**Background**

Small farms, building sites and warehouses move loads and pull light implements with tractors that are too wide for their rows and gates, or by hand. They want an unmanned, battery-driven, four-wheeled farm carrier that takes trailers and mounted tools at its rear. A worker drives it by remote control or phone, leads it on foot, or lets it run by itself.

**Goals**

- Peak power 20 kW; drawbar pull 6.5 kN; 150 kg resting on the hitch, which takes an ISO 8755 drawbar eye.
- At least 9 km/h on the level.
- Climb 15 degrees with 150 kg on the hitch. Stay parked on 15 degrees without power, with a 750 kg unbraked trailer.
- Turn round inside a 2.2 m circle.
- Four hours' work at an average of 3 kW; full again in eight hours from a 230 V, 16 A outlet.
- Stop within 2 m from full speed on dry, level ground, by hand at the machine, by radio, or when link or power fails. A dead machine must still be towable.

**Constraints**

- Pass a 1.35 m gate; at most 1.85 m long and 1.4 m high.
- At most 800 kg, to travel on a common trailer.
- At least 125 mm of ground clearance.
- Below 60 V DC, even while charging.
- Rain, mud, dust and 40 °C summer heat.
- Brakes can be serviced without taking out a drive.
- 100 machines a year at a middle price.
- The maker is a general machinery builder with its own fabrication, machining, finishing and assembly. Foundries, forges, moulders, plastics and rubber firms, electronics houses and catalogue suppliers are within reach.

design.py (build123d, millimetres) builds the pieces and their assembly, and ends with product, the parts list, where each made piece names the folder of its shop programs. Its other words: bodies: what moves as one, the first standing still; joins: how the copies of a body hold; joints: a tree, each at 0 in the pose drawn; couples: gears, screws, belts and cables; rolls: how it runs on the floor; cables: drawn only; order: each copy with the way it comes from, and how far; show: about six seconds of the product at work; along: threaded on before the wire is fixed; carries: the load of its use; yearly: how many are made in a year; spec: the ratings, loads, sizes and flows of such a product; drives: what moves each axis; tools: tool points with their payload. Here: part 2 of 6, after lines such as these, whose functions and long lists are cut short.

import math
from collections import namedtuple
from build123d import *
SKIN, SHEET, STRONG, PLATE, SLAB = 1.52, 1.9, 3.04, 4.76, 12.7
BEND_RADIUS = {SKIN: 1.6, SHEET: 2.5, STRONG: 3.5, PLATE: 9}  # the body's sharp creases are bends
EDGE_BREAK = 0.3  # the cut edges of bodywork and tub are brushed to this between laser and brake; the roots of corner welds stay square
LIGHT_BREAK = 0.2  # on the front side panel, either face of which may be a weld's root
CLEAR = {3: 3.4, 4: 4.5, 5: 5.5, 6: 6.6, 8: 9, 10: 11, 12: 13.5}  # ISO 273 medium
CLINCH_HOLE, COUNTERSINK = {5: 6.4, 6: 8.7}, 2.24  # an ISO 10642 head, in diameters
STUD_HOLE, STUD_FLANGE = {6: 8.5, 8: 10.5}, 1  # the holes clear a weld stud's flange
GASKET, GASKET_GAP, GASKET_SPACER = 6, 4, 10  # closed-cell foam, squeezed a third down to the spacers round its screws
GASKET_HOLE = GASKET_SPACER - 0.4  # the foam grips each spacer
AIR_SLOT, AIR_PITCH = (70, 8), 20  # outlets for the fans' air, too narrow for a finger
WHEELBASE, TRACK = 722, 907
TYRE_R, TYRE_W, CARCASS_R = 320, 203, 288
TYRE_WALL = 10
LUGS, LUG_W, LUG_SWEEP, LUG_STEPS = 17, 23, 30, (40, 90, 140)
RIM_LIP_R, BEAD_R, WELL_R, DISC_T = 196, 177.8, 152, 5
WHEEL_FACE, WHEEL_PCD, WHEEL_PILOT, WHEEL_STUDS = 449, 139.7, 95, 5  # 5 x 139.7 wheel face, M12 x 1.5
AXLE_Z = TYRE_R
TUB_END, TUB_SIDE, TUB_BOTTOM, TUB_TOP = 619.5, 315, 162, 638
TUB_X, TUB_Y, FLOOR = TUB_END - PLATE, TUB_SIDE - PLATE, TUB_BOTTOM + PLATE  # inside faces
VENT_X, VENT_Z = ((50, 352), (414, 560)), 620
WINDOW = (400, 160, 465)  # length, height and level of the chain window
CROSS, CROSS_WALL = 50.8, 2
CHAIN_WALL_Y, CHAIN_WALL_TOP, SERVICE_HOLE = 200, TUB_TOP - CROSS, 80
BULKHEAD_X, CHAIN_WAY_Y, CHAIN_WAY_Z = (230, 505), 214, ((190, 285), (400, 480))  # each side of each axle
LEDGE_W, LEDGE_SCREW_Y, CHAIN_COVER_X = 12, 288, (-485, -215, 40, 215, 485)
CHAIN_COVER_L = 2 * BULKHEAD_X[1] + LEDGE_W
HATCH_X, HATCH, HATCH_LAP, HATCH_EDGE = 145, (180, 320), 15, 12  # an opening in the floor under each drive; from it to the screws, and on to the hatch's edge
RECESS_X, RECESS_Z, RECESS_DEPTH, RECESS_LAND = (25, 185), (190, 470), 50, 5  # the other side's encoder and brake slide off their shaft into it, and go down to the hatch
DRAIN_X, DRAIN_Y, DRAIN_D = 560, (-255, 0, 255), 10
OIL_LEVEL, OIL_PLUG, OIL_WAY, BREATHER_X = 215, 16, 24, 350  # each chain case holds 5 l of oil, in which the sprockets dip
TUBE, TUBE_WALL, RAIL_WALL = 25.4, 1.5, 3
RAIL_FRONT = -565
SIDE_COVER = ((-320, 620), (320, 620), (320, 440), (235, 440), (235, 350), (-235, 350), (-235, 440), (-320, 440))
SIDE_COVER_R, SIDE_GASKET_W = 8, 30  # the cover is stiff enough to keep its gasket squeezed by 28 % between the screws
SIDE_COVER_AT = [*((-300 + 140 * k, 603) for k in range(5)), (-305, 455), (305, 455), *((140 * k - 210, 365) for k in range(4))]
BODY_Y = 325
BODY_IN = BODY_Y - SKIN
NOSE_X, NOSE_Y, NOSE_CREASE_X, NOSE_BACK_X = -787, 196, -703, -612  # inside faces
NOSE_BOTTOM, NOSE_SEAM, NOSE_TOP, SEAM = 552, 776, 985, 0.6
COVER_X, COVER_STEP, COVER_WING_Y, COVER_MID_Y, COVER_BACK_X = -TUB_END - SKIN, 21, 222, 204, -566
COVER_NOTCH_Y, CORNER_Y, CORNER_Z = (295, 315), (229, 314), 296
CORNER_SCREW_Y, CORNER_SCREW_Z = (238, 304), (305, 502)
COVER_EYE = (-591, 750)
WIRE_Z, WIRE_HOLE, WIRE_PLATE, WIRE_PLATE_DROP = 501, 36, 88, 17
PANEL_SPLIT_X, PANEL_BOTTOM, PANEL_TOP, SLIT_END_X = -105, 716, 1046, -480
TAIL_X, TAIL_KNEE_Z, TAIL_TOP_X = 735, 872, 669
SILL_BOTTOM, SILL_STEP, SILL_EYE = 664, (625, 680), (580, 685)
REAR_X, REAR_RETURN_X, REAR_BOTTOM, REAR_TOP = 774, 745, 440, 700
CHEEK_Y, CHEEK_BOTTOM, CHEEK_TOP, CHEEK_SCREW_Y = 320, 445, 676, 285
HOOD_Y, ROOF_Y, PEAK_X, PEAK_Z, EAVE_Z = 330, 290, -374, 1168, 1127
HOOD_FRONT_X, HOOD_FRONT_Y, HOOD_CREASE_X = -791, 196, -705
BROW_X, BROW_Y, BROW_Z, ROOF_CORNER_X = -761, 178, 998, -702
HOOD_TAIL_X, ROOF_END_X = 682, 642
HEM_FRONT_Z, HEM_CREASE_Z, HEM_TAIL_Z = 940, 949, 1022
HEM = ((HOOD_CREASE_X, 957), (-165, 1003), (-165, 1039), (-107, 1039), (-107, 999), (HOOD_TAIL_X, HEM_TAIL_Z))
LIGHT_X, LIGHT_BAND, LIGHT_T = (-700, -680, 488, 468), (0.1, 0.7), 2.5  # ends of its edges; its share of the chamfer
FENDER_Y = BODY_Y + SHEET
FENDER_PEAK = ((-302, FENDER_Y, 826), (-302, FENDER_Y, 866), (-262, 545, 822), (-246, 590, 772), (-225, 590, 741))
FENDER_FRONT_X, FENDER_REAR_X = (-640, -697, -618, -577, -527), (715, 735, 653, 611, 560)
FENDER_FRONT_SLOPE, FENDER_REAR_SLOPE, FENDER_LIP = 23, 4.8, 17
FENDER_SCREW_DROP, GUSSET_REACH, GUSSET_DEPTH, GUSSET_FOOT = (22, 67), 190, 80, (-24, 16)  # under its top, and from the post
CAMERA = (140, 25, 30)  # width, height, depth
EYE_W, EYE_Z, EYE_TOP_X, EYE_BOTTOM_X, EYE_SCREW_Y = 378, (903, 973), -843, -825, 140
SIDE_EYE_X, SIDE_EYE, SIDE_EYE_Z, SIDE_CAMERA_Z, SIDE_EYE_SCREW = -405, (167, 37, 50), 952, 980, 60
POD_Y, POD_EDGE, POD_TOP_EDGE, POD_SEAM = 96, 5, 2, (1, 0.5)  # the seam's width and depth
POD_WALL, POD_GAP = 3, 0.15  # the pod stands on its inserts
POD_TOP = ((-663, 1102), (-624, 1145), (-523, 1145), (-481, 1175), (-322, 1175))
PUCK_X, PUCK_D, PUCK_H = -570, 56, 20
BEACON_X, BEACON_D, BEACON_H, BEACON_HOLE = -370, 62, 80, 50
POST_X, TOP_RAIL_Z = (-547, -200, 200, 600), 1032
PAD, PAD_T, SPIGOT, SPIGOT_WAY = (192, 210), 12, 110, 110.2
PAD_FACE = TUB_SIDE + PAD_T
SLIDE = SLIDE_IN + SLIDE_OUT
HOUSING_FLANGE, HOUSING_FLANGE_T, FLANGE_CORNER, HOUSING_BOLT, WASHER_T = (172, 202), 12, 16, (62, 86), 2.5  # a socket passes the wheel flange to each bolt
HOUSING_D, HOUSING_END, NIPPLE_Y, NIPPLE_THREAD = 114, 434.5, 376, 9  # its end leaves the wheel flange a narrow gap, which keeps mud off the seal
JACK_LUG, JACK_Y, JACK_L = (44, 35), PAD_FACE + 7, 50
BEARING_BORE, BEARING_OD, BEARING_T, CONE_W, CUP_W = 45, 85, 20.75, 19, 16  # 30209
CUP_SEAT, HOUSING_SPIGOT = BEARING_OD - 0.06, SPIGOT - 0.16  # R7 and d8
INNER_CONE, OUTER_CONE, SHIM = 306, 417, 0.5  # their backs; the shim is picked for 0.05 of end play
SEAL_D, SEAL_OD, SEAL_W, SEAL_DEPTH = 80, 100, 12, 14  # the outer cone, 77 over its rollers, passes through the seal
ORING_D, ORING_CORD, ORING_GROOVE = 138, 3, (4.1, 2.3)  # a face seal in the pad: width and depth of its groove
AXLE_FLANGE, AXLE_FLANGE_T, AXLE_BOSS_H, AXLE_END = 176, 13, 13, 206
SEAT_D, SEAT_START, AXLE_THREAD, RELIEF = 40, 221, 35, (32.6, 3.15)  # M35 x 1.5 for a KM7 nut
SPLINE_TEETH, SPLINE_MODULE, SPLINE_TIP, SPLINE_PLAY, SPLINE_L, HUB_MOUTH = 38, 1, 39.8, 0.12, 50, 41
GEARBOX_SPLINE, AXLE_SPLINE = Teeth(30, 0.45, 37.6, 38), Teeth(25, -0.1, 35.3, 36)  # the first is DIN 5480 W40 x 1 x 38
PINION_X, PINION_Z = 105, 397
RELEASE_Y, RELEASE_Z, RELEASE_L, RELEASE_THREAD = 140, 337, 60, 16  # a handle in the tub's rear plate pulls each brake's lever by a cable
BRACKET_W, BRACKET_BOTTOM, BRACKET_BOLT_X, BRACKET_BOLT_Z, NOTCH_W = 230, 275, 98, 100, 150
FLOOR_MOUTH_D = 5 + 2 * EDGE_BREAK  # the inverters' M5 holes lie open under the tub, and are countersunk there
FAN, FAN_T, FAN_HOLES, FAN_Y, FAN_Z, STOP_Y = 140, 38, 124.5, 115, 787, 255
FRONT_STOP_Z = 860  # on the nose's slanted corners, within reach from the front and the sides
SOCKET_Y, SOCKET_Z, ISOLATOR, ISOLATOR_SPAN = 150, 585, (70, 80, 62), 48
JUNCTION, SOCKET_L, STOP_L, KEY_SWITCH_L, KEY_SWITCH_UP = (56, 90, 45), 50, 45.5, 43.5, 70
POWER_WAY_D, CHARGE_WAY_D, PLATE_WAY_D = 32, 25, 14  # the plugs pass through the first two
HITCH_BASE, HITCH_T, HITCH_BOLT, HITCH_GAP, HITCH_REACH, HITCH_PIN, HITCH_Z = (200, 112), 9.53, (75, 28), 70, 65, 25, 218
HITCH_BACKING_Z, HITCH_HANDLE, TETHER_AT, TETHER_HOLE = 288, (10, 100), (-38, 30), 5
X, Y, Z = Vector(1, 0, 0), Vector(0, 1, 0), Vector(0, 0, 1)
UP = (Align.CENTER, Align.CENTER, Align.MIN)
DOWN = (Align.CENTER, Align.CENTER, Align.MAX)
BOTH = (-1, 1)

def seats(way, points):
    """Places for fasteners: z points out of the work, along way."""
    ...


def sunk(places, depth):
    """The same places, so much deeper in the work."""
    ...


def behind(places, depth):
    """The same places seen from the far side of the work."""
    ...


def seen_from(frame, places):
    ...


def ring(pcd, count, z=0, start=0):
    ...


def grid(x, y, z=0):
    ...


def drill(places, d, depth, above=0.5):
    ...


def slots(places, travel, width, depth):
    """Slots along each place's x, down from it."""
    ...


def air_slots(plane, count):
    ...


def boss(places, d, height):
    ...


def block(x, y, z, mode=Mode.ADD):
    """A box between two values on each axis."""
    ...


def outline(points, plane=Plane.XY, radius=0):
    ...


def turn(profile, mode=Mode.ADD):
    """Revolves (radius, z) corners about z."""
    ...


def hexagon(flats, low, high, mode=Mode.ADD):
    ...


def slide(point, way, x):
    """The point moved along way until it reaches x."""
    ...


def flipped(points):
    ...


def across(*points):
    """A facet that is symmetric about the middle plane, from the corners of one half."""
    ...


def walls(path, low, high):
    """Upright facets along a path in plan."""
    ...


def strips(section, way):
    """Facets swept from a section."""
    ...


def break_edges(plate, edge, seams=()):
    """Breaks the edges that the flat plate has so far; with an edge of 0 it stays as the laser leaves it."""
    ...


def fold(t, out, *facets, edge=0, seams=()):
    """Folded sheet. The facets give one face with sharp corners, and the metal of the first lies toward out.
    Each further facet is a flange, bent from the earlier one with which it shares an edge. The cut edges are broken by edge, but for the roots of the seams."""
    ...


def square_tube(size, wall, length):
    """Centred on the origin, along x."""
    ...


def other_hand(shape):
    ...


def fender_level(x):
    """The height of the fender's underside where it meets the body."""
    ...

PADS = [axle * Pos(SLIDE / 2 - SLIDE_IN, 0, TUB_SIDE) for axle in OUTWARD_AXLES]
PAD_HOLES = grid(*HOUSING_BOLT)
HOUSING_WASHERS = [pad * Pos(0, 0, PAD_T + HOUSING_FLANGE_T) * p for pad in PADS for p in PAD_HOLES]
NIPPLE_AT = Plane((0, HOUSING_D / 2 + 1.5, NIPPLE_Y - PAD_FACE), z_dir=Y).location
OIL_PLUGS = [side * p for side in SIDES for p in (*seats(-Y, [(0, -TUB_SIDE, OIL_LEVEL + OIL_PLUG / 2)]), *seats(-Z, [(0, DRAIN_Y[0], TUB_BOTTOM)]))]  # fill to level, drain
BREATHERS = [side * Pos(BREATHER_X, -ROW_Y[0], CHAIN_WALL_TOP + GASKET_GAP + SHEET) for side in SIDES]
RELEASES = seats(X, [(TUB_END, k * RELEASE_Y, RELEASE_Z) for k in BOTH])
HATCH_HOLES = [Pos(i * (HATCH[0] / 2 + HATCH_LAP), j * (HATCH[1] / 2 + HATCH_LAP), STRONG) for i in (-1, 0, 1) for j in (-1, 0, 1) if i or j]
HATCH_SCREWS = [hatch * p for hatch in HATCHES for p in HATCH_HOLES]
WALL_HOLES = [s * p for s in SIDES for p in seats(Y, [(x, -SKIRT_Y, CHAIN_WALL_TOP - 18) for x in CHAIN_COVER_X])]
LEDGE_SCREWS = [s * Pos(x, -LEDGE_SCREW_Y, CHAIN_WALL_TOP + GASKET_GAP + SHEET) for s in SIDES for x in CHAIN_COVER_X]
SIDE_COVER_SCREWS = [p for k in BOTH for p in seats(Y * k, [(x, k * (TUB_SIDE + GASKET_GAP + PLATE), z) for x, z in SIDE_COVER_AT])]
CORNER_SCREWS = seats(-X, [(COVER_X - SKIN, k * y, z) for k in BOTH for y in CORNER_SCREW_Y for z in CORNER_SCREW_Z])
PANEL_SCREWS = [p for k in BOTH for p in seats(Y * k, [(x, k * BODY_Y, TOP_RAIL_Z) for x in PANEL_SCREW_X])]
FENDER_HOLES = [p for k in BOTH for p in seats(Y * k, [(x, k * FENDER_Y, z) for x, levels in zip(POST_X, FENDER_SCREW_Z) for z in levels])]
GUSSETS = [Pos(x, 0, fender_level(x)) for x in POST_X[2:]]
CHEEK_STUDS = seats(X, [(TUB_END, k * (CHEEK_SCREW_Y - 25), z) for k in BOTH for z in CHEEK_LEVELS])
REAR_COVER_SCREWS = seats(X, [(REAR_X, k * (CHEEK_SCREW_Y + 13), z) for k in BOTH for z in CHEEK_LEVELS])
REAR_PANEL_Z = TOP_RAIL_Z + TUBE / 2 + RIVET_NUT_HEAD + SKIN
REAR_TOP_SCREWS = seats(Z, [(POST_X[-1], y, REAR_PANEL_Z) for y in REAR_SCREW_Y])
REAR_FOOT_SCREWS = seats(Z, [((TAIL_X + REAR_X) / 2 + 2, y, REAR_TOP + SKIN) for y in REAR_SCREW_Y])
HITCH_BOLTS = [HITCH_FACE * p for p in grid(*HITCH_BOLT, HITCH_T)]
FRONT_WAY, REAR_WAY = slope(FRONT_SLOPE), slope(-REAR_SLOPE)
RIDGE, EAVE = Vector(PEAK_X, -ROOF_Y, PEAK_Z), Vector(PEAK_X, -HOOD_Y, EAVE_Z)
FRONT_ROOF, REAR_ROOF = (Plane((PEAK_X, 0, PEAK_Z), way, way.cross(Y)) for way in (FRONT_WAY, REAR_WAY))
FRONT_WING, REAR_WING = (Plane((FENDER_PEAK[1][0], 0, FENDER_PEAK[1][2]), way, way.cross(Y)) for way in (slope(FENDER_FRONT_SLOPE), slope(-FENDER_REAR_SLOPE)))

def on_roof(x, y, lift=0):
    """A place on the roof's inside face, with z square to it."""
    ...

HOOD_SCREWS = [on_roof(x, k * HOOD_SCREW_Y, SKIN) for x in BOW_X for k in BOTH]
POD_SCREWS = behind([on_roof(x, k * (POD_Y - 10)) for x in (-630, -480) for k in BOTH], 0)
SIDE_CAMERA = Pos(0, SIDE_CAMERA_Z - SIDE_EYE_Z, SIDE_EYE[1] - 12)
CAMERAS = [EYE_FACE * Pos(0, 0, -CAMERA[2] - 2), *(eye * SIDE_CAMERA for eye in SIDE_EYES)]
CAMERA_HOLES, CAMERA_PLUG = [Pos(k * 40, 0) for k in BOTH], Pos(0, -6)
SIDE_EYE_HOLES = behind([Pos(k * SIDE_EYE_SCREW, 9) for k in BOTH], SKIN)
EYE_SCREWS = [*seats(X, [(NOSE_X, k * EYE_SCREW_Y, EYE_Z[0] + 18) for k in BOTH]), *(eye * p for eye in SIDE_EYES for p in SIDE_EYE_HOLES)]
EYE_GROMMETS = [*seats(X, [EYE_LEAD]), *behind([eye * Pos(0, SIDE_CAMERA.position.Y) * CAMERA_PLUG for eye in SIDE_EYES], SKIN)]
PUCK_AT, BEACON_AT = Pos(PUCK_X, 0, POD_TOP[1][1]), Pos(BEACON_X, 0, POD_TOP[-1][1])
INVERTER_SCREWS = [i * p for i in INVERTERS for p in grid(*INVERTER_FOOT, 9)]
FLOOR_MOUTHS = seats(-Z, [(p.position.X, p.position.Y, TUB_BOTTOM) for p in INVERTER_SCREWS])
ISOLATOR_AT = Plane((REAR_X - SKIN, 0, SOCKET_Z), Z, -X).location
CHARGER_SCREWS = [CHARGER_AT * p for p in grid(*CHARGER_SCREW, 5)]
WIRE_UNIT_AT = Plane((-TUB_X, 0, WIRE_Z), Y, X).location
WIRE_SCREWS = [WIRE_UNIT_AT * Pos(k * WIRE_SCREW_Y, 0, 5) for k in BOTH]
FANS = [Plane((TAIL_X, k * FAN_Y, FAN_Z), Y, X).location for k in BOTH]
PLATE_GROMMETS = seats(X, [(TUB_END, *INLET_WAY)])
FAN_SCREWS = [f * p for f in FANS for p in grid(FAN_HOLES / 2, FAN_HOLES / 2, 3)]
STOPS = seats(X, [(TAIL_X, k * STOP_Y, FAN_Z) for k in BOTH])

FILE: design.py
NOSE_WAYS = [Vector(NOSE_Y - BODY_IN, k * (NOSE_CREASE_X - NOSE_X)).normalized() for k in BOTH]  # out of its slanted corners
FRONT_STOPS = [p for k, way in zip(BOTH, NOSE_WAYS)
               for p in seats(way, [Vector((NOSE_X + NOSE_CREASE_X) / 2, k * (NOSE_Y + BODY_IN) / 2, FRONT_STOP_Z) + way * SKIN])]
TAIL_LEAN = Vector(TAIL_TOP_X - TAIL_X, 0, REAR_PANEL_Z - TAIL_KNEE_Z).normalized()
KEY_SWITCH_AT = Plane(Vector(TAIL_X, 0, TAIL_KNEE_Z) + TAIL_LEAN * KEY_SWITCH_UP, Y, Y.cross(TAIL_LEAN)).location
JUNCTION_AT = Plane((TAIL_X - SKIN, 0, FAN_Z), -Y, -X).location
JUNCTION_SCREWS = [JUNCTION_AT * p for p in behind([Pos(0, k * 35) for k in BOTH], SKIN)]
SOCKETS = seats(X, [(REAR_X, k * SOCKET_Y, SOCKET_Z) for k in BOTH])


# ---------------------------------------------------------------- hood

def meet(a, b, c):
    """The corner where three planes meet."""
    n1, n2, n3 = a.z_dir, b.z_dir, c.z_dir
    return (n2.cross(n3) * n1.dot(a.origin) + n3.cross(n1) * n2.dot(b.origin) + n1.cross(n2) * n3.dot(c.origin)) / n1.dot(n2.cross(n3))


def through(a, b, c):
    return Plane(origin=a, z_dir=(Vector(b) - Vector(a)).cross(Vector(c) - Vector(a)))


BROW_FOOT = Vector(HOOD_FRONT_X, -HOOD_FRONT_Y, BROW_Z)
BROW_TOP = slide((PEAK_X, -BROW_Y, PEAK_Z), FRONT_WAY, BROW_X)
ROOF_CORNER = slide(RIDGE, FRONT_WAY, ROOF_CORNER_X)
EAVE_FRONT = slide(EAVE, FRONT_WAY, HOOD_CREASE_X)
CHEEK_TIP = meet(through(RIDGE, EAVE, ROOF_CORNER), through(BROW_FOOT, BROW_TOP, ROOF_CORNER), through(BROW_FOOT, BROW_FOOT + Z, EAVE_FRONT))
ROOF_END = slide(RIDGE, REAR_WAY, ROOF_END_X)
EAVE_END = slide(EAVE, REAR_WAY, HOOD_TAIL_X)
SEAM_PATH = across(BROW_FOOT - Z, BROW_FOOT, BROW_TOP, ROOF_CORNER, CHEEK_TIP, EAVE_FRONT, EAVE, RIDGE, ROOF_END, EAVE_END, EAVE_END - Z)
HOOD_SEAMS = [*zip(SEAM_PATH, SEAM_PATH[1:]), across(RIDGE), across(ROOF_END)]  # where its five blanks meet, on the inside


def on_chamfer(share, x, k=-1):
    """A point on the hood's chamfer, a share of the way down from the roof."""
    point = slide(RIDGE + (EAVE - RIDGE) * share, FRONT_WAY if x < PEAK_X else REAR_WAY, x)
    return point if k < 0 else flipped([point])[0]


def chamfer_normal(way, k=-1):
    normal = (EAVE - RIDGE).cross(way).normalized()
    return normal if k < 0 else flipped([normal])[0]


LIGHT_LEADS = [p for k in BOTH for p in seats(chamfer_normal(FRONT_WAY, k), [on_chamfer(0.4, PEAK_X - 40, k)])]


def make_hood_front(edge=EDGE_BREAK):
    chamfer_facet = [RIDGE, ROOF_CORNER, CHEEK_TIP, EAVE_FRONT, EAVE]
    with BuildPart() as hood:
        add(FRONT_ROOF.to_local_coords(fold(SKIN, Z, across(RIDGE, ROOF_CORNER, BROW_TOP), across(BROW_TOP, BROW_FOOT),
                                            across(BROW_FOOT, (HOOD_FRONT_X, -HOOD_FRONT_Y, HEM_FRONT_Z)), chamfer_facet, flipped(chamfer_facet),
                                            edge=edge, seams=HOOD_SEAMS)))
        drill(seen_from(FRONT_ROOF, POD_SCREWS), CLEAR[5], 3)
        drill(seen_from(FRONT_ROOF, [on_roof(PUCK_X, 0, SKIN)]), 44, 3)  # antenna lead
        Box(BEACON_HOLE, BEACON_HOLE, 10, mode=Mode.SUBTRACT)  # under the beacon
        drill(seen_from(FRONT_ROOF, LIGHT_LEADS), 8, 1, 3)
        with Locations(*seen_from(FRONT_ROOF, [Pos(HOOD_FRONT_X, 0, HEM_FRONT_Z)])):
            Box(10, 24, 2 * (EYE_Z[1] - 4 - HEM_FRONT_Z), mode=Mode.SUBTRACT)  # camera lead
    return hood.part


def make_hood_rear(edge=EDGE_BREAK):
    with BuildPart() as hood:
        block((0, (ROOF_END - RIDGE).length), (-ROOF_Y, ROOF_Y), (0, SKIN))
        break_edges(hood, edge, [[REAR_ROOF.to_local_coords(p) for p in seam] for seam in HOOD_SEAMS])
        drill(seen_from(REAR_ROOF, HOOD_SCREWS), CLEAR[6], 3)
        Box(BEACON_HOLE, BEACON_HOLE, 10, mode=Mode.SUBTRACT)  # under the beacon
    return hood.part


def make_hood_side_left(edge=EDGE_BREAK):
    side = [EAVE, EAVE_FRONT, *((x, -HOOD_Y, z) for x, z in HEM), EAVE_END]
    cheek = [EAVE_FRONT, CHEEK_TIP, BROW_FOOT, (HOOD_FRONT_X, -HOOD_FRONT_Y, HEM_FRONT_Z), (HOOD_CREASE_X, -HOOD_Y, HEM_CREASE_Z)]
    with BuildPart() as hood:
        add(REAR_ROOF.to_local_coords(fold(SKIN, -Y, side, cheek, [BROW_FOOT, CHEEK_TIP, ROOF_CORNER, BROW_TOP], [RIDGE, ROOF_END, EAVE_END, EAVE], edge=edge, seams=HOOD_SEAMS)))
    return hood.part


def make_hood_side_right(edge=EDGE_BREAK):
    return other_hand(make_hood_side_left(edge))


def make_hood_tail(edge=EDGE_BREAK):
    with BuildPart() as tail:
        add(fold(SKIN, Z, across(ROOF_END, EAVE_END), across(EAVE_END, (HOOD_TAIL_X, -HOOD_Y, HEM_TAIL_Z)), edge=edge, seams=HOOD_SEAMS))
    return tail.part


def make_light_band_left():
    normals = [chamfer_normal(way) for way in (FRONT_WAY, REAR_WAY)]
    mitre = (normals[0] + normals[1]) / (1 + normals[0].dot(normals[1]))
    with BuildPart() as band:
        for normal, ends in zip(normals, (LIGHT_X[:2], LIGHT_X[2:])):
            faces = [Face(Wire.make_polygon([*(on_chamfer(s, PEAK_X) + mitre * lift for s in LIGHT_BAND[::-1]),
                                             *(on_chamfer(s, x) + normal * lift for s, x in zip(LIGHT_BAND, ends))])) for lift in (SKIN, SKIN + LIGHT_T)]
            loft(faces, ruled=True)
    return band.part


def make_light_band_right():
    return other_hand(make_light_band_left())


def pod_body(inset):
    """The pod's outside, or with inset the room inside it, down into the hood."""
    top = [(POD_TOP[0][0], 1000), *POD_TOP, (POD_TOP[-1][0], 1000)]
    with BuildPart(mode=Mode.PRIVATE) as body:
        with BuildSketch(Plane.XZ):
            Polygon(*top[::-1], align=None)
            if inset:
                offset(amount=-inset, kind=Kind.INTERSECTION)
        extrude(amount=POD_Y - inset, both=True)
        chamfer([e for e in body.edges() if abs(e.center().Y) > 1 and 1110 < e.center().Z < POD_TOP[-1][1] - 10 and e.length < 110], POD_EDGE - inset / 2)
    return body.part


def make_roof_pod():
    ridge = meet(FRONT_ROOF.offset(SKIN + POD_GAP), REAR_ROOF.offset(SKIN + POD_GAP), Plane.XZ)
    toe = slide(ridge, FRONT_WAY, POD_TOP[0][0] + 2)
    under = [(-700, toe.Z), *((p.X, p.Z) for p in (toe, ridge, slide(ridge, REAR_WAY, -300)))]
    seam_x, top = POD_TOP[3]
    with BuildPart() as pod:
        add(pod_body(0))
        add(pod_body(POD_WALL), mode=Mode.SUBTRACT)
        boss(behind(POD_SCREWS, 0), 16, 60)
        add(pod_body(0), mode=Mode.INTERSECT)
        extrude(outline([*under, (-300, 900), (-700, 900)], Plane.XZ), amount=POD_Y + 1, both=True, mode=Mode.SUBTRACT)
        for k in BOTH:
            block((seam_x - POD_SEAM[0] / 2, seam_x + POD_SEAM[0] / 2), (k * (POD_Y - POD_SEAM[1]), k * (POD_Y + 1)), (toe.Z, top), Mode.SUBTRACT)
            corner = [(k * (POD_Y + 1), top + 1), (k * (POD_Y - POD_TOP_EDGE - 1), top + 1), (k * (POD_Y + 1), top - POD_TOP_EDGE - 1)]
            extrude(outline(corner, Plane.YZ.offset(POD_TOP[2][0])), amount=POD_TOP[-1][0] - POD_TOP[2][0], dir=X, mode=Mode.SUBTRACT)
        drill(POD_SCREWS, 6, 12)  # heat-set inserts
        drill([PUCK_AT], 16.5, 10)
        drill([BEACON_AT], 20.5, 10)
    return pod.part


# ---------------------------------------------------------------- fenders

def fender_facets(wing, ends):
    """Top, inner flange, shoulder and outer lip of one half of the left fender, with x along its folds."""
    peak = [wing.to_local_coords(p) for p in flipped(FENDER_PEAK)]
    far = [wing.to_local_coords(slide(p, wing.x_dir, x)) for p, x in zip(flipped(FENDER_PEAK), ends)]
    return [[peak[k], peak[k + 1], far[k + 1], far[k]] for k in (1, 0, 2, 3)]


def make_fender_front_left(edge=EDGE_BREAK):
    facets = fender_facets(FRONT_WING, FENDER_FRONT_X)
    inner, outer = facets[0][3], facets[0][2]
    along = (outer - inner).normalized()
    down = along.cross(X).normalized() * -FENDER_LIP
    lip = [inner + along * 8, outer - along * 8, outer - along * 14 + down, inner + along * 40 + down]
    with BuildPart() as fender:
        add(fold(SHEET, Z, *facets, lip, edge=edge))
        drill(seen_from(FRONT_WING, FENDER_HOLES[:1]), CLEAR[6], 3)
    return fender.part


def make_fender_rear_left(edge=EDGE_BREAK):
    with BuildPart() as fender:
        add(fold(SHEET, Z, *fender_facets(REAR_WING, FENDER_REAR_X), edge=edge))
        with Locations(*seen_from(REAR_WING, [at * Pos(sum(GUSSET_FOOT) / 2, SHEET / 2 - FENDER_Y, -GUSSET_DEPTH) for at in GUSSETS])):
            Box(GUSSET_FOOT[1] - GUSSET_FOOT[0], SHEET, GUSSET_DEPTH - 20, align=UP)  # tabs under the gussets
        drill(seen_from(REAR_WING, FENDER_HOLES[1:6]), CLEAR[6], 3)
    return fender.part


def make_fender_gusset_left():
    """Its post is x = 0, and the fender's underside meets the body at z = 0."""
    (front, rear), inner, outer = GUSSET_FOOT, *FENDER_PEAK[1:3]
    rise = -(front + PLATE) * math.tan(math.radians(FENDER_REAR_SLOPE))
    fall = (fender_level(outer[0]) - outer[2]) / (outer[1] - inner[1])
    web = [(0, -GUSSET_DEPTH), (0, -10), (18, -10), (18, rise - 18 * fall), (GUSSET_REACH, rise - GUSSET_REACH * fall),
           (GUSSET_REACH, rise - GUSSET_REACH * fall - 14), (40, -GUSSET_DEPTH)]
    with BuildPart() as gusset:
        add(fold(PLATE, X, [(front, -FENDER_Y - y, z) for y, z in web], *walls([(front, -FENDER_Y), (rear, -FENDER_Y)], -GUSSET_DEPTH, -10)))
        drill(seats(Y, [(0, -FENDER_Y, -drop) for drop in FENDER_SCREW_DROP]), CLEAR[6], PLATE)
    return gusset.part


def make_fender_gusset_right():
    return other_hand(make_fender_gusset_left())


def make_fender_front_right(edge=EDGE_BREAK):
    return other_hand(make_fender_front_left(edge))


def make_fender_rear_right(edge=EDGE_BREAK):
    return other_hand(make_fender_rear_left(edge))


# ---------------------------------------------------------------- white body

def both_ways(path):
    """A path in plan from the middle outward, as (middle wall, left wall, right wall, ...) pairs of corners."""
    pairs = [((path[0][0], -path[0][1]), path[0])]
    for a, b in zip(path, path[1:]):
        pairs += [((a[0], -a[1]), (b[0], -b[1])), (a, b)]
    return pairs


NOSE_PATH = ((NOSE_X, NOSE_Y), (NOSE_CREASE_X, BODY_IN), (NOSE_BACK_X, BODY_IN))
COVER_PATH = ((COVER_X - COVER_STEP, COVER_MID_Y), (COVER_X, COVER_WING_Y), (COVER_X, BODY_IN - 0.8), (COVER_BACK_X, BODY_IN - 0.8))


def make_lower_nose(edge=EDGE_BREAK):
    with BuildPart() as nose:
        add(fold(SKIN, -X, *(walls(pair, NOSE_BOTTOM, NOSE_SEAM)[0] for pair in both_ways(NOSE_PATH)), edge=edge))
    return nose.part


def make_upper_nose(edge=EDGE_BREAK):
    seams = [[(NOSE_CREASE_X, k * BODY_IN, z) for z in (NOSE_SEAM, NOSE_TOP)] for k in BOTH]  # with the front side panels
    with BuildPart() as nose:
        add(fold(SKIN, -X, *(walls(pair, NOSE_SEAM, NOSE_TOP)[0] for pair in both_ways(NOSE_PATH[:2])), edge=edge, seams=seams))
        drill(EYE_SCREWS[:2], CLEAR[5], 3)
        drill(EYE_GROMMETS[:1], 10, 3)
        drill(FRONT_STOPS, 22.3, 3)
    return nose.part


def make_nose_floor(edge=EDGE_BREAK):
    half = [(NOSE_X + 0.2, NOSE_Y - 0.2), (NOSE_CREASE_X + 0.2, BODY_IN - 0.3), (COVER_X - 3, BODY_IN - 0.3),
            (COVER_X - 3, COVER_WING_Y + 1), (COVER_X - COVER_STEP - 2, COVER_MID_Y + 1)]
    with BuildPart() as floor:
        with BuildSketch(Plane.XY.offset(NOSE_BOTTOM)):
            Polygon(*half[::-1], *((x, -y) for x, y in half), align=None)
        extrude(amount=SKIN, dir=Z)
        air_slots(Plane((-715, 0, NOSE_BOTTOM)), 21)
        break_edges(floor, edge)
    return floor.part


def make_front_cover(edge=EDGE_BREAK):
    facets = [walls(pair, TUB_BOTTOM, TUB_TOP if n < 5 else NOSE_SEAM - 1)[0] for n, pair in enumerate(both_ways(COVER_PATH))]
    inner, outer = COVER_NOTCH_Y
    notch = ((inner, TUB_BOTTOM), (inner, CORNER_Z), (outer, CORNER_Z), (outer, TUB_BOTTOM))
    for wing, k in zip(facets[3:5], BOTH):
        wing[1:1] = [(COVER_X, k * y, z) for y, z in notch]
    with BuildPart() as cover:
        add(fold(SKIN, X, *facets, edge=edge))
        for k in BOTH:
            drill(seats(Y * k, [(COVER_EYE[0], k * BODY_IN, COVER_EYE[1])]), 10.5, 3)
        drill(CORNER_SCREWS, CLEAR[5], 4)
        drill(seats(-X, [(COVER_X - COVER_STEP, 0, WIRE_Z)]), WIRE_HOLE, 3)
    return cover.part


def make_corner_cover(edge=EDGE_BREAK):
    with BuildPart() as cover:
        with BuildSketch():
            with Locations((sum(CORNER_Y) / 2, (CORNER_Z + NOSE_BOTTOM - 2) / 2)):
                RectangleRounded(CORNER_Y[1] - CORNER_Y[0], NOSE_BOTTOM - 2 - CORNER_Z, 4)
        extrude(amount=SKIN / 2, both=True)
        break_edges(cover, edge)
        drill([Pos(y, z, 1) for y in CORNER_SCREW_Y for z in CORNER_SCREW_Z], CLEAR[5], 3)
    return cover.part


def make_wire_plate():
    with BuildPart() as plate:
        boss([Pos(0, -WIRE_PLATE_DROP)], WIRE_PLATE, SKIN)
        drill([Pos(0, 0, SKIN)], WIRE_HOLE, 3)
    return plate.part


def side_panel(corners, t=SKIN, radius=0):
    """A flat panel in side view, on the middle plane: one blank serves both sides."""
    extrude(outline(corners, Plane.XZ, radius), amount=t / 2, both=True)


def side_holes(points, d):
    drill(seats(-Y, [(x, -5, z) for x, z in points]), d, 10)


def in_side_view(places):
    return [(p.position.X, p.position.Z) for p in places]


def make_front_panel(edge=LIGHT_BREAK):
    rear, low = PANEL_SPLIT_X - SEAM / 2, NOSE_SEAM
    with BuildPart() as panel:
        side_panel([(NOSE_CREASE_X, low), (NOSE_BACK_X, low), (NOSE_BACK_X, low + 3), (SLIT_END_X, low + 3), (SLIT_END_X, low - 1), (COVER_BACK_X + 1, low - 1),
                    (COVER_BACK_X + 1, PANEL_BOTTOM), (rear, PANEL_BOTTOM), (rear, PANEL_TOP), (-590, PANEL_TOP), (NOSE_CREASE_X, NOSE_TOP)])
        break_edges(panel, edge)
        side_holes(in_side_view(EYE_SCREWS[2:4]), CLEAR[5])
        side_holes(in_side_view(PANEL_SCREWS[:2] + FENDER_HOLES[:2]), CLEAR[6])
        side_holes(in_side_view(EYE_GROMMETS[1:2]), 10)
    return panel.part


def make_rear_side_panel(edge=EDGE_BREAK):
    front = PANEL_SPLIT_X + SEAM / 2
    with BuildPart() as panel:
        side_panel([(front, PANEL_BOTTOM), (TAIL_X, PANEL_BOTTOM), (TAIL_X, TAIL_KNEE_Z), (TAIL_TOP_X, PANEL_TOP), (front, PANEL_TOP)])
        break_edges(panel, edge)
        side_holes(in_side_view(PANEL_SCREWS[2:5] + FENDER_HOLES[2:6]), CLEAR[6])
    return panel.part


def make_sill_panel(edge=EDGE_BREAK):
    top, rear = PANEL_BOTTOM - 1, REAR_RETURN_X - 1
    with BuildPart() as panel:
        side_panel([(COVER_BACK_X + 1, SILL_BOTTOM), (SILL_STEP[0], SILL_BOTTOM), SILL_STEP, (rear, SILL_STEP[1]), (rear, REAR_TOP - 1),
                    (TAIL_X, REAR_TOP - 1), (TAIL_X, top), (COVER_BACK_X + 1, top)])
        side_holes([SILL_EYE], 30)
        break_edges(panel, edge)
    return panel.part


def make_side_cover(edge=EDGE_BREAK):
    with BuildPart() as cover:
        side_panel(SIDE_COVER, PLATE, SIDE_COVER_R)
        break_edges(cover, edge)
        side_holes(SIDE_COVER_AT, CLEAR[5])
    return cover.part


def make_side_gasket():
    with BuildPart() as gasket:
        side_panel(SIDE_COVER, GASKET, SIDE_COVER_R)
        with BuildSketch(Plane.XZ):
            Polygon(*SIDE_COVER[::-1], align=None)
            offset(amount=-SIDE_GASKET_W, kind=Kind.INTERSECTION)
        extrude(amount=GASKET, both=True, mode=Mode.SUBTRACT)
        side_holes(SIDE_COVER_AT, GASKET_HOLE)
    return gasket.part

def make_tail_cheek(edge=EDGE_BREAK):
    """Symmetric about z = 0, so that it serves both sides."""
    half, rear = (CHEEK_TOP - CHEEK_BOTTOM) / 2, REAR_X - SKIN
    web, front, back = ((TUB_END, -CHEEK_Y), (rear, -CHEEK_Y)), ((TUB_END, -CHEEK_Y), (TUB_END, 40 - CHEEK_SCREW_Y)), ((rear, -CHEEK_Y), (rear, -CHEEK_SCREW_Y))
    with BuildPart() as cheek:
        add(fold(STRONG, Y, *(walls(pair, -half, half)[0] for pair in (web, front, back)), edge=edge))
        level = Pos(0, 0, -CHEEK_BOTTOM - half)
        drill([level * p for p in CHEEK_STUDS[:2]], STUD_HOLE[8], 1, 4)
        drill([level * p for p in REAR_COVER_SCREWS[:2]], CLINCH_HOLE[5], 6)
    return cheek.part


def make_rear_cover(edge=EDGE_BREAK):
    path = ((REAR_X, BODY_Y), (REAR_RETURN_X, BODY_Y))
    shelf, floor = (across((REAR_X, 5 - BODY_Y, z), (x, 5 - BODY_Y, z)) for x, z in ((TAIL_X + 2, REAR_TOP), (TUB_END + 1, REAR_BOTTOM)))
    with BuildPart() as cover:
        add(fold(SKIN, -X, *(walls(pair, REAR_BOTTOM + 5 * (n > 0), REAR_TOP - 5 * (n > 0))[0] for n, pair in enumerate(both_ways(path))), shelf, floor, edge=edge))
        drill(REAR_COVER_SCREWS, CLEAR[5], 3)
        drill(REAR_FOOT_SCREWS, CLINCH_HOLE[5], 5)
        drill(SOCKETS + behind([ISOLATOR_AT], SKIN), 40.5, 3)
    return cover.part


def make_rear_panel(edge=EDGE_BREAK):
    y = 1 - BODY_IN
    section = [(REAR_X - 3, y, REAR_TOP + SKIN), (TAIL_X, y, REAR_TOP + SKIN), (TAIL_X, y, TAIL_KNEE_Z), (TAIL_TOP_X, y, REAR_PANEL_Z), (POST_X[-1] - 14, y, REAR_PANEL_Z)]
    foot, upright, lean, top = strips(section, Y * -2 * y)
    with BuildPart() as panel:
        add(fold(SKIN, -X, upright, foot, lean, top, edge=edge))
        drill(REAR_TOP_SCREWS, CLEAR[6], 3)
        drill(REAR_FOOT_SCREWS + JUNCTION_SCREWS, CLEAR[5], 3)
        drill(FANS, FAN - 6, 3)
        drill(FAN_SCREWS, CLEAR[4], 6)
        drill([*STOPS, KEY_SWITCH_AT], 22.3, 3)  # IEC 60947-5-1 22 mm operators
        with Locations(KEY_SWITCH_AT):
            Box(3.2, 12.95, 6, align=(Align.CENTER, Align.MIN, Align.CENTER), mode=Mode.SUBTRACT)  # keeps the lock from turning
    return panel.part


def camera_pocket(place, width):
    """A seat for a stereo camera, with ways for its two screws and its lead."""
    with BuildSketch(Plane(place), mode=Mode.PRIVATE) as pocket:
        SlotOverall(width, CAMERA[1] + 0.6)
    extrude(pocket.sketch, amount=40, mode=Mode.SUBTRACT)
    drill([place * p for p in CAMERA_HOLES], CLEAR[4], 5)
    drill(sunk([place * p for p in CAMERA_HOLES], 4), 9, 40, 0)
    drill([place * CAMERA_PLUG], 9, 40)


def make_front_eye():
    back, rebate = NOSE_X - SKIN, HOOD_FRONT_X - SKIN - 1
    section = [(back, EYE_Z[0]), (back, HEM_FRONT_Z - 2), (rebate, HEM_FRONT_Z - 2), (rebate, EYE_Z[1]), (EYE_TOP_X, EYE_Z[1]), (EYE_BOTTOM_X, EYE_Z[0])]
    with BuildPart() as eye:
        extrude(outline(section, Plane.XZ), amount=EYE_W / 2, both=True)
        fillet(eye.edges().filter_by(Axis.Y).sort_by(Axis.X)[0], 1.5)
        camera_pocket(CAMERAS[0], CAMERA[0] + 10)
        drill(EYE_SCREWS[:2], 6, 12)  # heat-set inserts
    return eye.part


def make_side_eye():
    length, depth, height = SIDE_EYE
    with BuildPart() as eye:
        block((-length / 2, length / 2), (0, height), (0, depth))
        block((-length, length), (18, height), (0, HOOD_Y + SKIN + 1 - BODY_Y), Mode.SUBTRACT)  # the hood's hem passes here
        camera_pocket(SIDE_CAMERA, CAMERA[0] + 0.6)
        drill([Pos(0, SIDE_CAMERA.position.Y, 3) * CAMERA_PLUG], 16.5, 4, 0)
        drill(SIDE_EYE_HOLES, 6, 12)  # heat-set inserts
    return eye.part


def make_camera():
    with BuildPart() as camera:
        with BuildSketch():
            SlotOverall(*CAMERA[:2])
        extrude(amount=CAMERA[2])
        chamfer(camera.edges().group_by(Axis.Z)[-1], 2)
        drill([Pos(k * 45, 0, CAMERA[2]) for k in BOTH], 14, 2)
        drill(behind(CAMERA_HOLES, 0), 4, 8)
    return camera.part


def make_beacon():
    r = BEACON_D / 2
    with BuildPart() as beacon:
        turn([(4, -22), (10, -22), (10, 0), (r + 3, 0), (r + 2, 35), (r, 38), (r - 1, BEACON_H), (0, BEACON_H), (0, -5), (4, -5)])
        fillet(beacon.edges().group_by(Axis.Z)[-1].filter_by(GeomType.CIRCLE), 7)
    return beacon.part


def make_antenna():
    r = PUCK_D / 2
    with BuildPart() as puck:
        turn([(6, -16), (8, -16), (8, 0), (r, 0), (r, PUCK_H - 6), (r - 4, PUCK_H - 5), (r - 4, PUCK_H), (0, PUCK_H), (0, -5), (6, -5)])
        fillet(puck.edges().group_by(Axis.Z)[-1].filter_by(GeomType.CIRCLE), 3)
    return puck.part


# ---------------------------------------------------------------- wheels

RIM_OUTSIDE = [(BEAD_R, 64), (BEAD_R, 82), (189, 84), (191, 95), (RIM_LIP_R, 99)]  # where the tyre lies on it


def make_tyre():
    half, (straight, bent, end) = TYRE_W / 2, LUG_STEPS
    wall = [(BEAD_R, 68), *RIM_OUTSIDE[1:], (RIM_LIP_R + 1, half), (CARCASS_R, half)]
    room = [(CARCASS_R - TYRE_WALL, half - 22), (CARCASS_R - 22, half - TYRE_WALL), (205, half - TYRE_WALL), (196, 72)]
    with BuildPart(mode=Mode.PRIVATE) as lug:
        with BuildSketch(Plane.YZ.offset(CARCASS_R - 20)):
            with BuildLine():
                for y in (-LUG_W / 2, LUG_W / 2):
                    Line((y, half), (y, half - straight))
                    Spline((y, half - straight), (y - LUG_SWEEP, half - bent), tangents=((0, -1), (0, -1)))
                    Line((y - LUG_SWEEP, half - bent), (y - LUG_SWEEP, half - end))
                Line((-LUG_W / 2, half), (LUG_W / 2, half))
                Line((-LUG_W / 2 - LUG_SWEEP, half - end), (LUG_W / 2 - LUG_SWEEP, half - end))
            make_face()
        extrude(amount=60, dir=X)
        Cylinder(TYRE_R, TYRE_W + 2, mode=Mode.INTERSECT)
        Cylinder(CARCASS_R - 5, TYRE_W - 30, mode=Mode.SUBTRACT)
    with BuildPart() as tyre:
        with BuildSketch(Plane.XZ) as section:
            Polygon(*wall, *((r, -w) for r, w in wall[::-1]), *((r, -w) for r, w in room[::-1]), *room, align=None)
            fillet(section.vertices().group_by(Axis.X)[-1], 15)
        revolve(axis=Axis.Z)
        other = mirror(lug.part, Plane.XY, mode=Mode.PRIVATE)
        add([Rot(0, 0, 360 * (k + j / 2) / LUGS) * shape for k in range(LUGS) for j, shape in enumerate((lug.part, other))])
    return tyre.part


def make_rim():
    """6.5 x 14 steel wheel; z = 0 is the tyre's middle plane."""
    face = WHEEL_FACE - TRACK / 2
    inside = [(WELL_R, 14), (159, 48), (163, 52), (166, 62), (BEAD_R - 3, 66), (BEAD_R - 3, 84.5), (186, 87), (188, 97), (192, TYRE_W / 2), (RIM_LIP_R, TYRE_W / 2)]
    half = [*inside, *RIM_OUTSIDE[::-1], (169, 59.5), (166, 50), (162, 46), (WELL_R + 3, 13)]
    disc = [(WHEEL_PILOT / 2, face), (92, face), (WELL_R + 1, face + 7), (WELL_R + 1, face + 16), (WELL_R - 4, face + 11), (92, face + DISC_T), (WHEEL_PILOT / 2, face + DISC_T)]
    with BuildPart() as rim:
        turn([*half, *((r, -w) for r, w in half[::-1])])
        turn(disc)
        drill(ring(WHEEL_PCD, WHEEL_STUDS, face + DISC_T), CLEAR[12], 8)
        boss([Pos(160, 0, 42) * Rot(0, -65, 0)], 9, 32)  # the valve, on the outer side
    return rim.part


# ---------------------------------------------------------------- tub, its inside

def make_tub(edge=EDGE_BREAK):
    section = [(-TUB_X, -TUB_SIDE, TUB_TOP), (-TUB_X, -TUB_SIDE, TUB_BOTTOM), (-TUB_X, TUB_SIDE, TUB_BOTTOM), (-TUB_X, TUB_SIDE, TUB_TOP)]
    left, floor, right = strips(section, X * 2 * TUB_X)
    with BuildPart() as tub:
        add(fold(PLATE, Z, floor, left, right))
        with BuildSketch(Plane.XZ):
            with Locations((0, WINDOW[2])):
                RectangleRounded(*WINDOW[:2], 30)
            for front, rear in VENT_X:
                with Locations(((front + rear) / 2, TUB_TOP)):
                    RectangleRounded(rear - front, 2 * (TUB_TOP - VENT_Z), 3)
        extrude(amount=TUB_SIDE + 1, both=True, mode=Mode.SUBTRACT)
        drill([Pos(k * DRAIN_X, y, FLOOR) for k in BOTH for y in DRAIN_Y], DRAIN_D, PLATE)
        if edge:  # both ends, the top with its slots, and the drains
            rim = [e for e in tub.edges() if abs(e.center().X) > DRAIN_X - DRAIN_D or e.center().Z > VENT_Z - 1]
            chamfer([e for e in rim if not math.isclose(e.length, PLATE)], edge)
        with BuildSketch(Plane.XY.offset(TUB_BOTTOM)):
            with GridLocations(2 * HATCH_X, 0, 2, 1):
                RectangleRounded(*HATCH, 25)
        extrude(amount=PLATE, mode=Mode.SUBTRACT)
        drill(HATCH_SCREWS, 6, STRONG + PLATE + 1)  # M6
        slots(PADS, SLIDE, SPIGOT + 3, PLATE)
        drill(sunk(HOUSING_WASHERS, PAD_T + HOUSING_FLANGE_T), CLEAR[12], 6)  # the bolts' tips pass here
        drill(OIL_PLUGS, OIL_PLUG, 6)  # M16 x 1.5
        drill(SIDE_COVER_SCREWS, 5, GASKET_GAP + 2 * PLATE + 1)  # M5
        drill(INVERTER_SCREWS, 5, 22)  # M5
        if edge:
            with Locations(*FLOOR_MOUTHS):
                Cone(0, FLOOR_MOUTH_D / 2, FLOOR_MOUTH_D / 2, align=DOWN, mode=Mode.SUBTRACT)
    return tub.part


def make_belly_hatch(edge=EDGE_BREAK):
    """Above it lie a brake with its lever, switch and encoder; an arm reaches on to the inverter and the axles' nuts."""
    with BuildPart() as hatch:
        with BuildSketch():
            RectangleRounded(*(size + 2 * (HATCH_LAP + HATCH_EDGE) for size in HATCH), HATCH_EDGE)
        extrude(amount=STRONG)
        break_edges(hatch, edge)
        drill(HATCH_HOLES, CLEAR[6], STRONG)
    return hatch.part


def end_plate(x):
    with BuildSketch(Plane.YZ.offset(x), mode=Mode.PRIVATE) as plate:
        with Locations((0, (TUB_TOP + TUB_BOTTOM) / 2)):
            Rectangle(2 * TUB_SIDE, TUB_TOP - TUB_BOTTOM)
        fillet(plate.vertices().group_by(Axis.Y)[0], BEND_RADIUS[PLATE] + PLATE)
    extrude(plate.sketch, amount=PLATE, dir=X)


def make_front_plate(edge=EDGE_BREAK):
    with BuildPart() as plate:
        end_plate(-TUB_END)
        break_edges(plate, edge)
        drill(CORNER_SCREWS, 5, 10)  # M5
        drill(WIRE_SCREWS, 5, 12)  # M5
        drill([WIRE_UNIT_AT], WIRE_HOLE, 6)
        for row in range(3):  # air that has passed charger, inverters and motors leaves behind the front cover and under the nose
            air_slots(Plane((-TUB_END, 0, FLOOR + 55 + row * (AIR_SLOT[0] + 12)), Z, X), 17)
    return plate.part


def make_rear_plate(edge=EDGE_BREAK):
    with BuildPart() as plate:
        end_plate(TUB_X)
        break_edges(plate, edge)
        drill(HITCH_BOLTS, CLEAR[12], 16)
        drill(CHARGER_SCREWS, 5, 12)  # M5
        drill(PLATE_GROMMETS, PLATE_WAY_D, 6)
        drill(RELEASES, RELEASE_THREAD, 6)  # M16 x 1.5
    return plate.part


def make_chain_wall():
    """The left one; its face toward the chains is z = 0."""
    with BuildPart() as wall:
        with BuildSketch():
            with Locations((0, (FLOOR + CHAIN_WALL_TOP) / 2)):
                Rectangle(2 * TUB_X, CHAIN_WALL_TOP - FLOOR)
            with Locations((-PINION_X, CHAIN_WALL_TOP)):
                RectangleRounded(NOTCH_W, 2 * (CHAIN_WALL_TOP - PINION_Z) + NOTCH_W, 5, mode=Mode.SUBTRACT)  # the gearbox is lowered into this
            with Locations((sum(RECESS_X) / 2, sum(RECESS_Z) / 2)):
                RectangleRounded(RECESS_X[1] - RECESS_X[0], RECESS_Z[1] - RECESS_Z[0], 5, mode=Mode.SUBTRACT)
        extrude(amount=-PLATE)
        drill([Pos(k * WHEELBASE / 2, AXLE_Z) for k in BOTH], SERVICE_HOLE, 6)
        drill([Pos(-PINION_X, PINION_Z) * p for p in grid(BRACKET_BOLT_X, BRACKET_BOLT_Z)], CLEAR[12], 6)
        drill([Pos(x, CHAIN_WALL_TOP - 18) for x in CHAIN_COVER_X], 5, 6)  # M5
    return wall.part


def make_brake_recess():
    """An upright channel behind the chain wall's opening, welded oil-tight; the long chain passes outside it."""
    (front, rear), (low, high) = RECESS_X, RECESS_Z
    first, web, last = strips([(front, low, 0), (front, low, RECESS_DEPTH), (rear, low, RECESS_DEPTH), (rear, low, 0)], Y * (high - low))
    with BuildPart() as recess:
        add(fold(STRONG, Z, web, first, last))
    return recess.part


def make_recess_end():
    rim = STRONG + RECESS_LAND
    with BuildPart() as plate:
        with BuildSketch() as shape:
            Rectangle(RECESS_X[1] - RECESS_X[0] + 2 * rim, RECESS_DEPTH + rim, align=(Align.CENTER, Align.MIN))
            fillet(shape.vertices().group_by(Axis.Y)[-1], 10)
        extrude(amount=STRONG)
    return plate.part


def bulkhead(top):
    """Ties the side wall to the chain wall beside an axle; x is the distance from the middle of the vehicle."""
    with BuildSketch(mode=Mode.PRIVATE) as plate:
        Polygon((CHAIN_WALL_Y, FLOOR), (TUB_Y, FLOOR), (TUB_Y, top), (CHAIN_WALL_Y, top), align=None)
        fillet(plate.vertices().group_by(Axis.X)[-1].sort_by(Axis.Y)[0], BEND_RADIUS[PLATE] + 0.5)
    extrude(plate.sketch, amount=PLATE / 2, both=True)


def make_inner_bulkhead():
    with BuildPart() as plate:
        bulkhead(CHAIN_WALL_TOP - PLATE)
        with BuildSketch():
            for low, high in CHAIN_WAY_Z:
                with Locations((TUB_Y, (low + high) / 2)):
                    RectangleRounded(2 * (TUB_Y - CHAIN_WAY_Y), high - low, 12)
            with Locations((CHAIN_WALL_Y, FLOOR)):
                Circle(OIL_WAY / 2)
        extrude(amount=PLATE, both=True, mode=Mode.SUBTRACT)
    return plate.part


def make_end_bulkhead():
    with BuildPart() as plate:
        bulkhead(CHAIN_WALL_TOP)
    return plate.part


def make_ledge():
    """The left one; it carries the chain cover's outer edge."""
    half = BULKHEAD_X[1] - PLATE / 2
    with BuildPart() as ledge:
        with BuildSketch(Plane.XY.offset(CHAIN_WALL_TOP)):
            with Locations(*((x, -LEDGE_SCREW_Y - 6) for x in CHAIN_COVER_X)):
                SlotCenterToCenter(12, 20, rotation=90)
            with Locations((0, LEDGE_W / 2 - TUB_Y)):
                Rectangle(2 * half, LEDGE_W)
        extrude(amount=-PLATE)
        drill(LEDGE_SCREWS[:5], 5, SHEET + GASKET_GAP + PLATE + 1)  # M5
    return ledge.part


def vented_tube(size, wall, length):
    with BuildPart() as tube:
        add(square_tube(size, wall, length))
        drill(seats(Y, [(0, size / 2, 0)]), 4.2, wall + 1)
    return tube.part


def make_cross_member():
    return vented_tube(CROSS, CROSS_WALL, 2 * TUB_Y)


def make_floor_member():
    return vented_tube(CROSS, CROSS_WALL, 2 * (CHAIN_WALL_Y - PLATE))


RAIL_MID = (RAIL_FRONT + TUB_END) / 2


def make_side_rail():
    with BuildPart() as rail:
        add(square_tube(TUBE, RAIL_WALL, TUB_END - RAIL_FRONT))
    return rail.part


def pad_blank(t, way):
    with BuildPart(mode=Mode.PRIVATE) as blank:
        with BuildSketch():
            RectangleRounded(*PAD, FLANGE_CORNER)
            SlotCenterToCenter(SLIDE, way, mode=Mode.SUBTRACT)
        extrude(amount=t)
    return blank.part


def make_axle_pad():
    (width, depth), r = ORING_GROOVE, ORING_D / 2
    with BuildPart() as pad:
        add(pad_blank(PAD_T, SPIGOT_WAY))
        chamfer(pad.faces().sort_by(Axis.Z)[-1].inner_wires()[0].edges(), 1)
        turn([(r, PAD_T - depth), (r + width, PAD_T - depth), (r + width, PAD_T), (r, PAD_T)], Mode.SUBTRACT)
        drill(sunk(PAD_HOLES, -PAD_T), 12, PAD_T)  # M12
    return pad.part


def make_jack_lug():
    """Its screw pushes the axle housing outward, and backs it against the chain's pull. It is welded at its foot and up its two sides, clear of the pad's face."""
    with BuildPart() as lug:
        with BuildSketch() as shape:
            Rectangle(*JACK_LUG, align=(Align.CENTER, Align.MIN))
            fillet(shape.vertices().group_by(Axis.Y)[-1], 10)
        extrude(amount=SLAB)
        drill([Pos(0, JACK_Y - TUB_SIDE, SLAB)], 12, SLAB)  # M12
    return lug.part


def make_oil_plug():
    """With its sealing ring."""
    with BuildPart() as plug:
        turn([(0, -10), (OIL_PLUG / 2 - 1, -10), (OIL_PLUG / 2, -9), (OIL_PLUG / 2, 0), (10.5, 0), (10.5, 4.5), (0, 4.5)])
        hexagon(8, -3, 4.5, Mode.SUBTRACT)
    return plug.part


def make_chain_cover():
    y, z = PLATE - CHAIN_WALL_Y, CHAIN_WALL_TOP + GASKET_GAP
    with BuildPart() as cover:
        add(fold(SHEET, Z, *strips([(-CHAIN_COVER_L / 2, *p) for p in ((1 - TUB_Y, z), (y, z), (y, z - 34))], X * CHAIN_COVER_L)))
        drill(sunk(WALL_HOLES[:5], SKIN) + LEDGE_SCREWS[:5], 5.8, 3)  # ISO 273 coarse for M5
        drill(BREATHERS[:1], 16.3, 3)
    return cover.part


def make_chain_gasket():
    half, top = CHAIN_COVER_L / 2, CHAIN_WALL_TOP + GASKET_GAP
    with BuildPart() as gasket:
        block((-half, half), (1 - TUB_Y, PLATE - CHAIN_WALL_Y - 2.5), (top - GASKET, top))
        block((LEDGE_W - half, half - LEDGE_W), (10 - LEDGE_SCREW_Y, -CHAIN_WALL_Y - 10), (top - GASKET, top), Mode.SUBTRACT)
        drill(LEDGE_SCREWS[:5], GASKET_HOLE, SHEET + GASKET + 1)
    return gasket.part


def make_hitch_base():
    with BuildPart() as base:
        with BuildSketch():
            RectangleRounded(*HITCH_BASE, 12)
        extrude(amount=HITCH_T)
        drill(grid(*HITCH_BOLT, HITCH_T), CLEAR[12], HITCH_T)
    return base.part


def make_hitch_jaw():
    with BuildPart() as jaw:
        with BuildSketch() as shape:
            Polygon((-HITCH_REACH, -52), (32, -30), (32, 30), (-HITCH_REACH, 52), align=None)
            fillet(shape.vertices().group_by(Axis.X)[-1], 28)
            Circle(HITCH_PIN / 2 + 0.4, mode=Mode.SUBTRACT)
        extrude(amount=-SLAB)
        drill([Pos(*TETHER_AT)], TETHER_HOLE, SLAB)  # for the tethers of pin and clip
    return jaw.part


HITCH_NECK, HITCH_CLIP_Z = 20, -HITCH_GAP - 2 * SLAB - 6
CLIP_HOLE, CLIP_HOLE_AT = 4.5, Plane((0, HITCH_NECK / 2, HITCH_CLIP_Z), z_dir=Y).location
HANDLE_AT = Plane((0, 0, 13), z_dir=Y).location
HITCH_PIN_PROFILE = [(0, HITCH_CLIP_Z - 14), (HITCH_NECK / 2 - 2, HITCH_CLIP_Z - 14), (HITCH_NECK / 2, HITCH_CLIP_Z - 11), (HITCH_NECK / 2, HITCH_CLIP_Z + 3),
                     (HITCH_PIN / 2, HITCH_CLIP_Z + 6), (HITCH_PIN / 2, 0), (18, 0), (18, 25), (17, 26), (0, 26)]


def make_hitch_pin():
    with BuildPart() as pin:
        turn(HITCH_PIN_PROFILE)
        drill([CLIP_HOLE_AT], CLIP_HOLE, HITCH_PIN + 1)
        drill(sunk([HANDLE_AT], -18), HITCH_HANDLE[0], 37)
    return pin.part


def make_hitch_handle():
    d, length = HITCH_HANDLE
    with BuildPart() as handle:
        turn(tube_profile(d - 4, d, -length / 2, length / 2, 0.8))
        block((0, d), (-0.5, 0.5), (-length, length), Mode.SUBTRACT)
    return handle.part


def make_hitch_clip():
    """DIN 11024 R-clip of 4 mm wire: the straight leg runs along x, the bowed one lies round the pin."""
    wire_d, loop, bend, y = 4, 9.6, 8, 12.8
    grip = (HITCH_NECK + wire_d) / 2 + 0.05
    x = math.sqrt((grip + bend) ** 2 - y ** 2)
    back = -x - math.sqrt((bend + loop) ** 2 - (y - loop) ** 2)
    f, g, tip = loop / (loop + bend), grip / (grip + bend), 78 + back - loop - wire_d / 2
    with BuildPart() as clip:
        with BuildLine() as wire:
            Line((tip, 0), (back, 0))
            a = TangentArc((back, 0), (back + f * (-x - back), loop + f * (y - loop)), tangent=(-1, 0))
            b = TangentArc(a @ 1, (-g * x, g * y), tangent=a % 1)
            c = TangentArc(b @ 1, (g * x, g * y), tangent=b % 1)
            TangentArc(c @ 1, (x + 0.77 * bend, y - 0.64 * bend), tangent=c % 1)
        with BuildSketch(Plane.YZ.offset(tip)):
            Circle(wire_d / 2)
        sweep(path=wire.line)
        chamfer(clip.faces().filter_by(Plane.YZ).sort_by(Axis.X)[-1].edges(), 0.8)
    return clip.part


# ---------------------------------------------------------------- axle cartridge

def from_face(face, profile):
    """A profile given in mm from the middle of the vehicle, about its own face."""
    return [(r, y - face) for r, y in profile]


HOUSING_START, HOUSING_BORE = TUB_Y + 1, 76
HOUSING_OUTSIDE = from_face(PAD_FACE, [
    (SPIGOT / 2 - 1, HOUSING_START), (HOUSING_SPIGOT / 2, HOUSING_START + 2.5), (HOUSING_SPIGOT / 2, PAD_FACE), (HOUSING_D / 2 + 7, PAD_FACE),
    (HOUSING_D / 2 + 7, PAD_FACE + HOUSING_FLANGE_T), (HOUSING_D / 2 + 2, PAD_FACE + HOUSING_FLANGE_T + 5), (HOUSING_D / 2, HOUSING_END - 1), (HOUSING_D / 2 - 1, HOUSING_END)])
HOUSING_INSIDE = from_face(PAD_FACE, [
    (SEAL_OD / 2 + 0.5, HOUSING_END), (SEAL_OD / 2, HOUSING_END - 1), (SEAL_OD / 2, HOUSING_END - SEAL_DEPTH), (BEARING_OD / 2 + 0.5, HOUSING_END - SEAL_DEPTH),
    (CUP_SEAT / 2, HOUSING_END - SEAL_DEPTH - 1), (CUP_SEAT / 2, OUTER_CONE - BEARING_T), (HOUSING_BORE / 2, OUTER_CONE - BEARING_T),
    (HOUSING_BORE / 2, INNER_CONE + BEARING_T), (CUP_SEAT / 2, INNER_CONE + BEARING_T), (CUP_SEAT / 2, HOUSING_START + 1), (BEARING_OD / 2 + 0.5, HOUSING_START)])
NIPPLE_WALL = NIPPLE_AT.position.Y - HOUSING_BORE / 2


def make_axle_housing():
    with BuildPart() as housing:
        with BuildSketch():
            RectangleRounded(*HOUSING_FLANGE, FLANGE_CORNER)
            Circle(HOUSING_D / 2, mode=Mode.SUBTRACT)
        extrude(amount=HOUSING_FLANGE_T)
        turn(HOUSING_OUTSIDE + HOUSING_INSIDE)
        slots(sunk(PAD_HOLES, -HOUSING_FLANGE_T), SLIDE, CLEAR[12], HOUSING_FLANGE_T)
        drill([NIPPLE_AT], 5, NIPPLE_WALL + 1)
        drill([NIPPLE_AT], 6, NIPPLE_THREAD)  # M6
    return housing.part


def make_grease_nipple():
    with BuildPart() as nipple:
        hexagon(7, 0, 3)
        turn([(0, -5.5), (3, -5.5), (3, 0), (2.2, 3), (2.2, 6), (3.25, 7.5), (2, 10), (0, 10)])
    return nipple.part


JOURNAL, WAIST = BEARING_BORE + 0.01, BEARING_BORE - 0.5  # 45 k6, eased between the two seats
AXLE_SHANK = from_face(WHEEL_FACE, [
    (AXLE_THREAD / 2 - 1.2, AXLE_END), (AXLE_THREAD / 2, AXLE_END + 1.2), (AXLE_THREAD / 2, SEAT_START), (SPLINE_TIP / 2 - 1, SEAT_START), (SPLINE_TIP / 2, SEAT_START + 1),
    (SPLINE_TIP / 2, INNER_CONE + 1), (JOURNAL / 2 - 0.5, INNER_CONE + 2), (JOURNAL / 2, INNER_CONE + 3), (JOURNAL / 2, OUTER_CONE - 0.8), (JOURNAL / 2 + 0.8, OUTER_CONE),
    (SEAL_D / 2 - 1, OUTER_CONE), (SEAL_D / 2, OUTER_CONE + 2), (SEAL_D / 2, WHEEL_FACE - AXLE_FLANGE_T - 3), (SEAL_D / 2 + 3, WHEEL_FACE - AXLE_FLANGE_T),
    (AXLE_FLANGE / 2, WHEEL_FACE - AXLE_FLANGE_T)])
AXLE_WAIST = from_face(WHEEL_FACE, [(JOURNAL / 2, INNER_CONE + CONE_W + 3), (WAIST / 2, INNER_CONE + CONE_W + 5), (WAIST / 2, OUTER_CONE - CONE_W - 5), (JOURNAL / 2, OUTER_CONE - CONE_W - 3)])
NECK_R = AXLE_SPLINE.root / 2 - 0.05
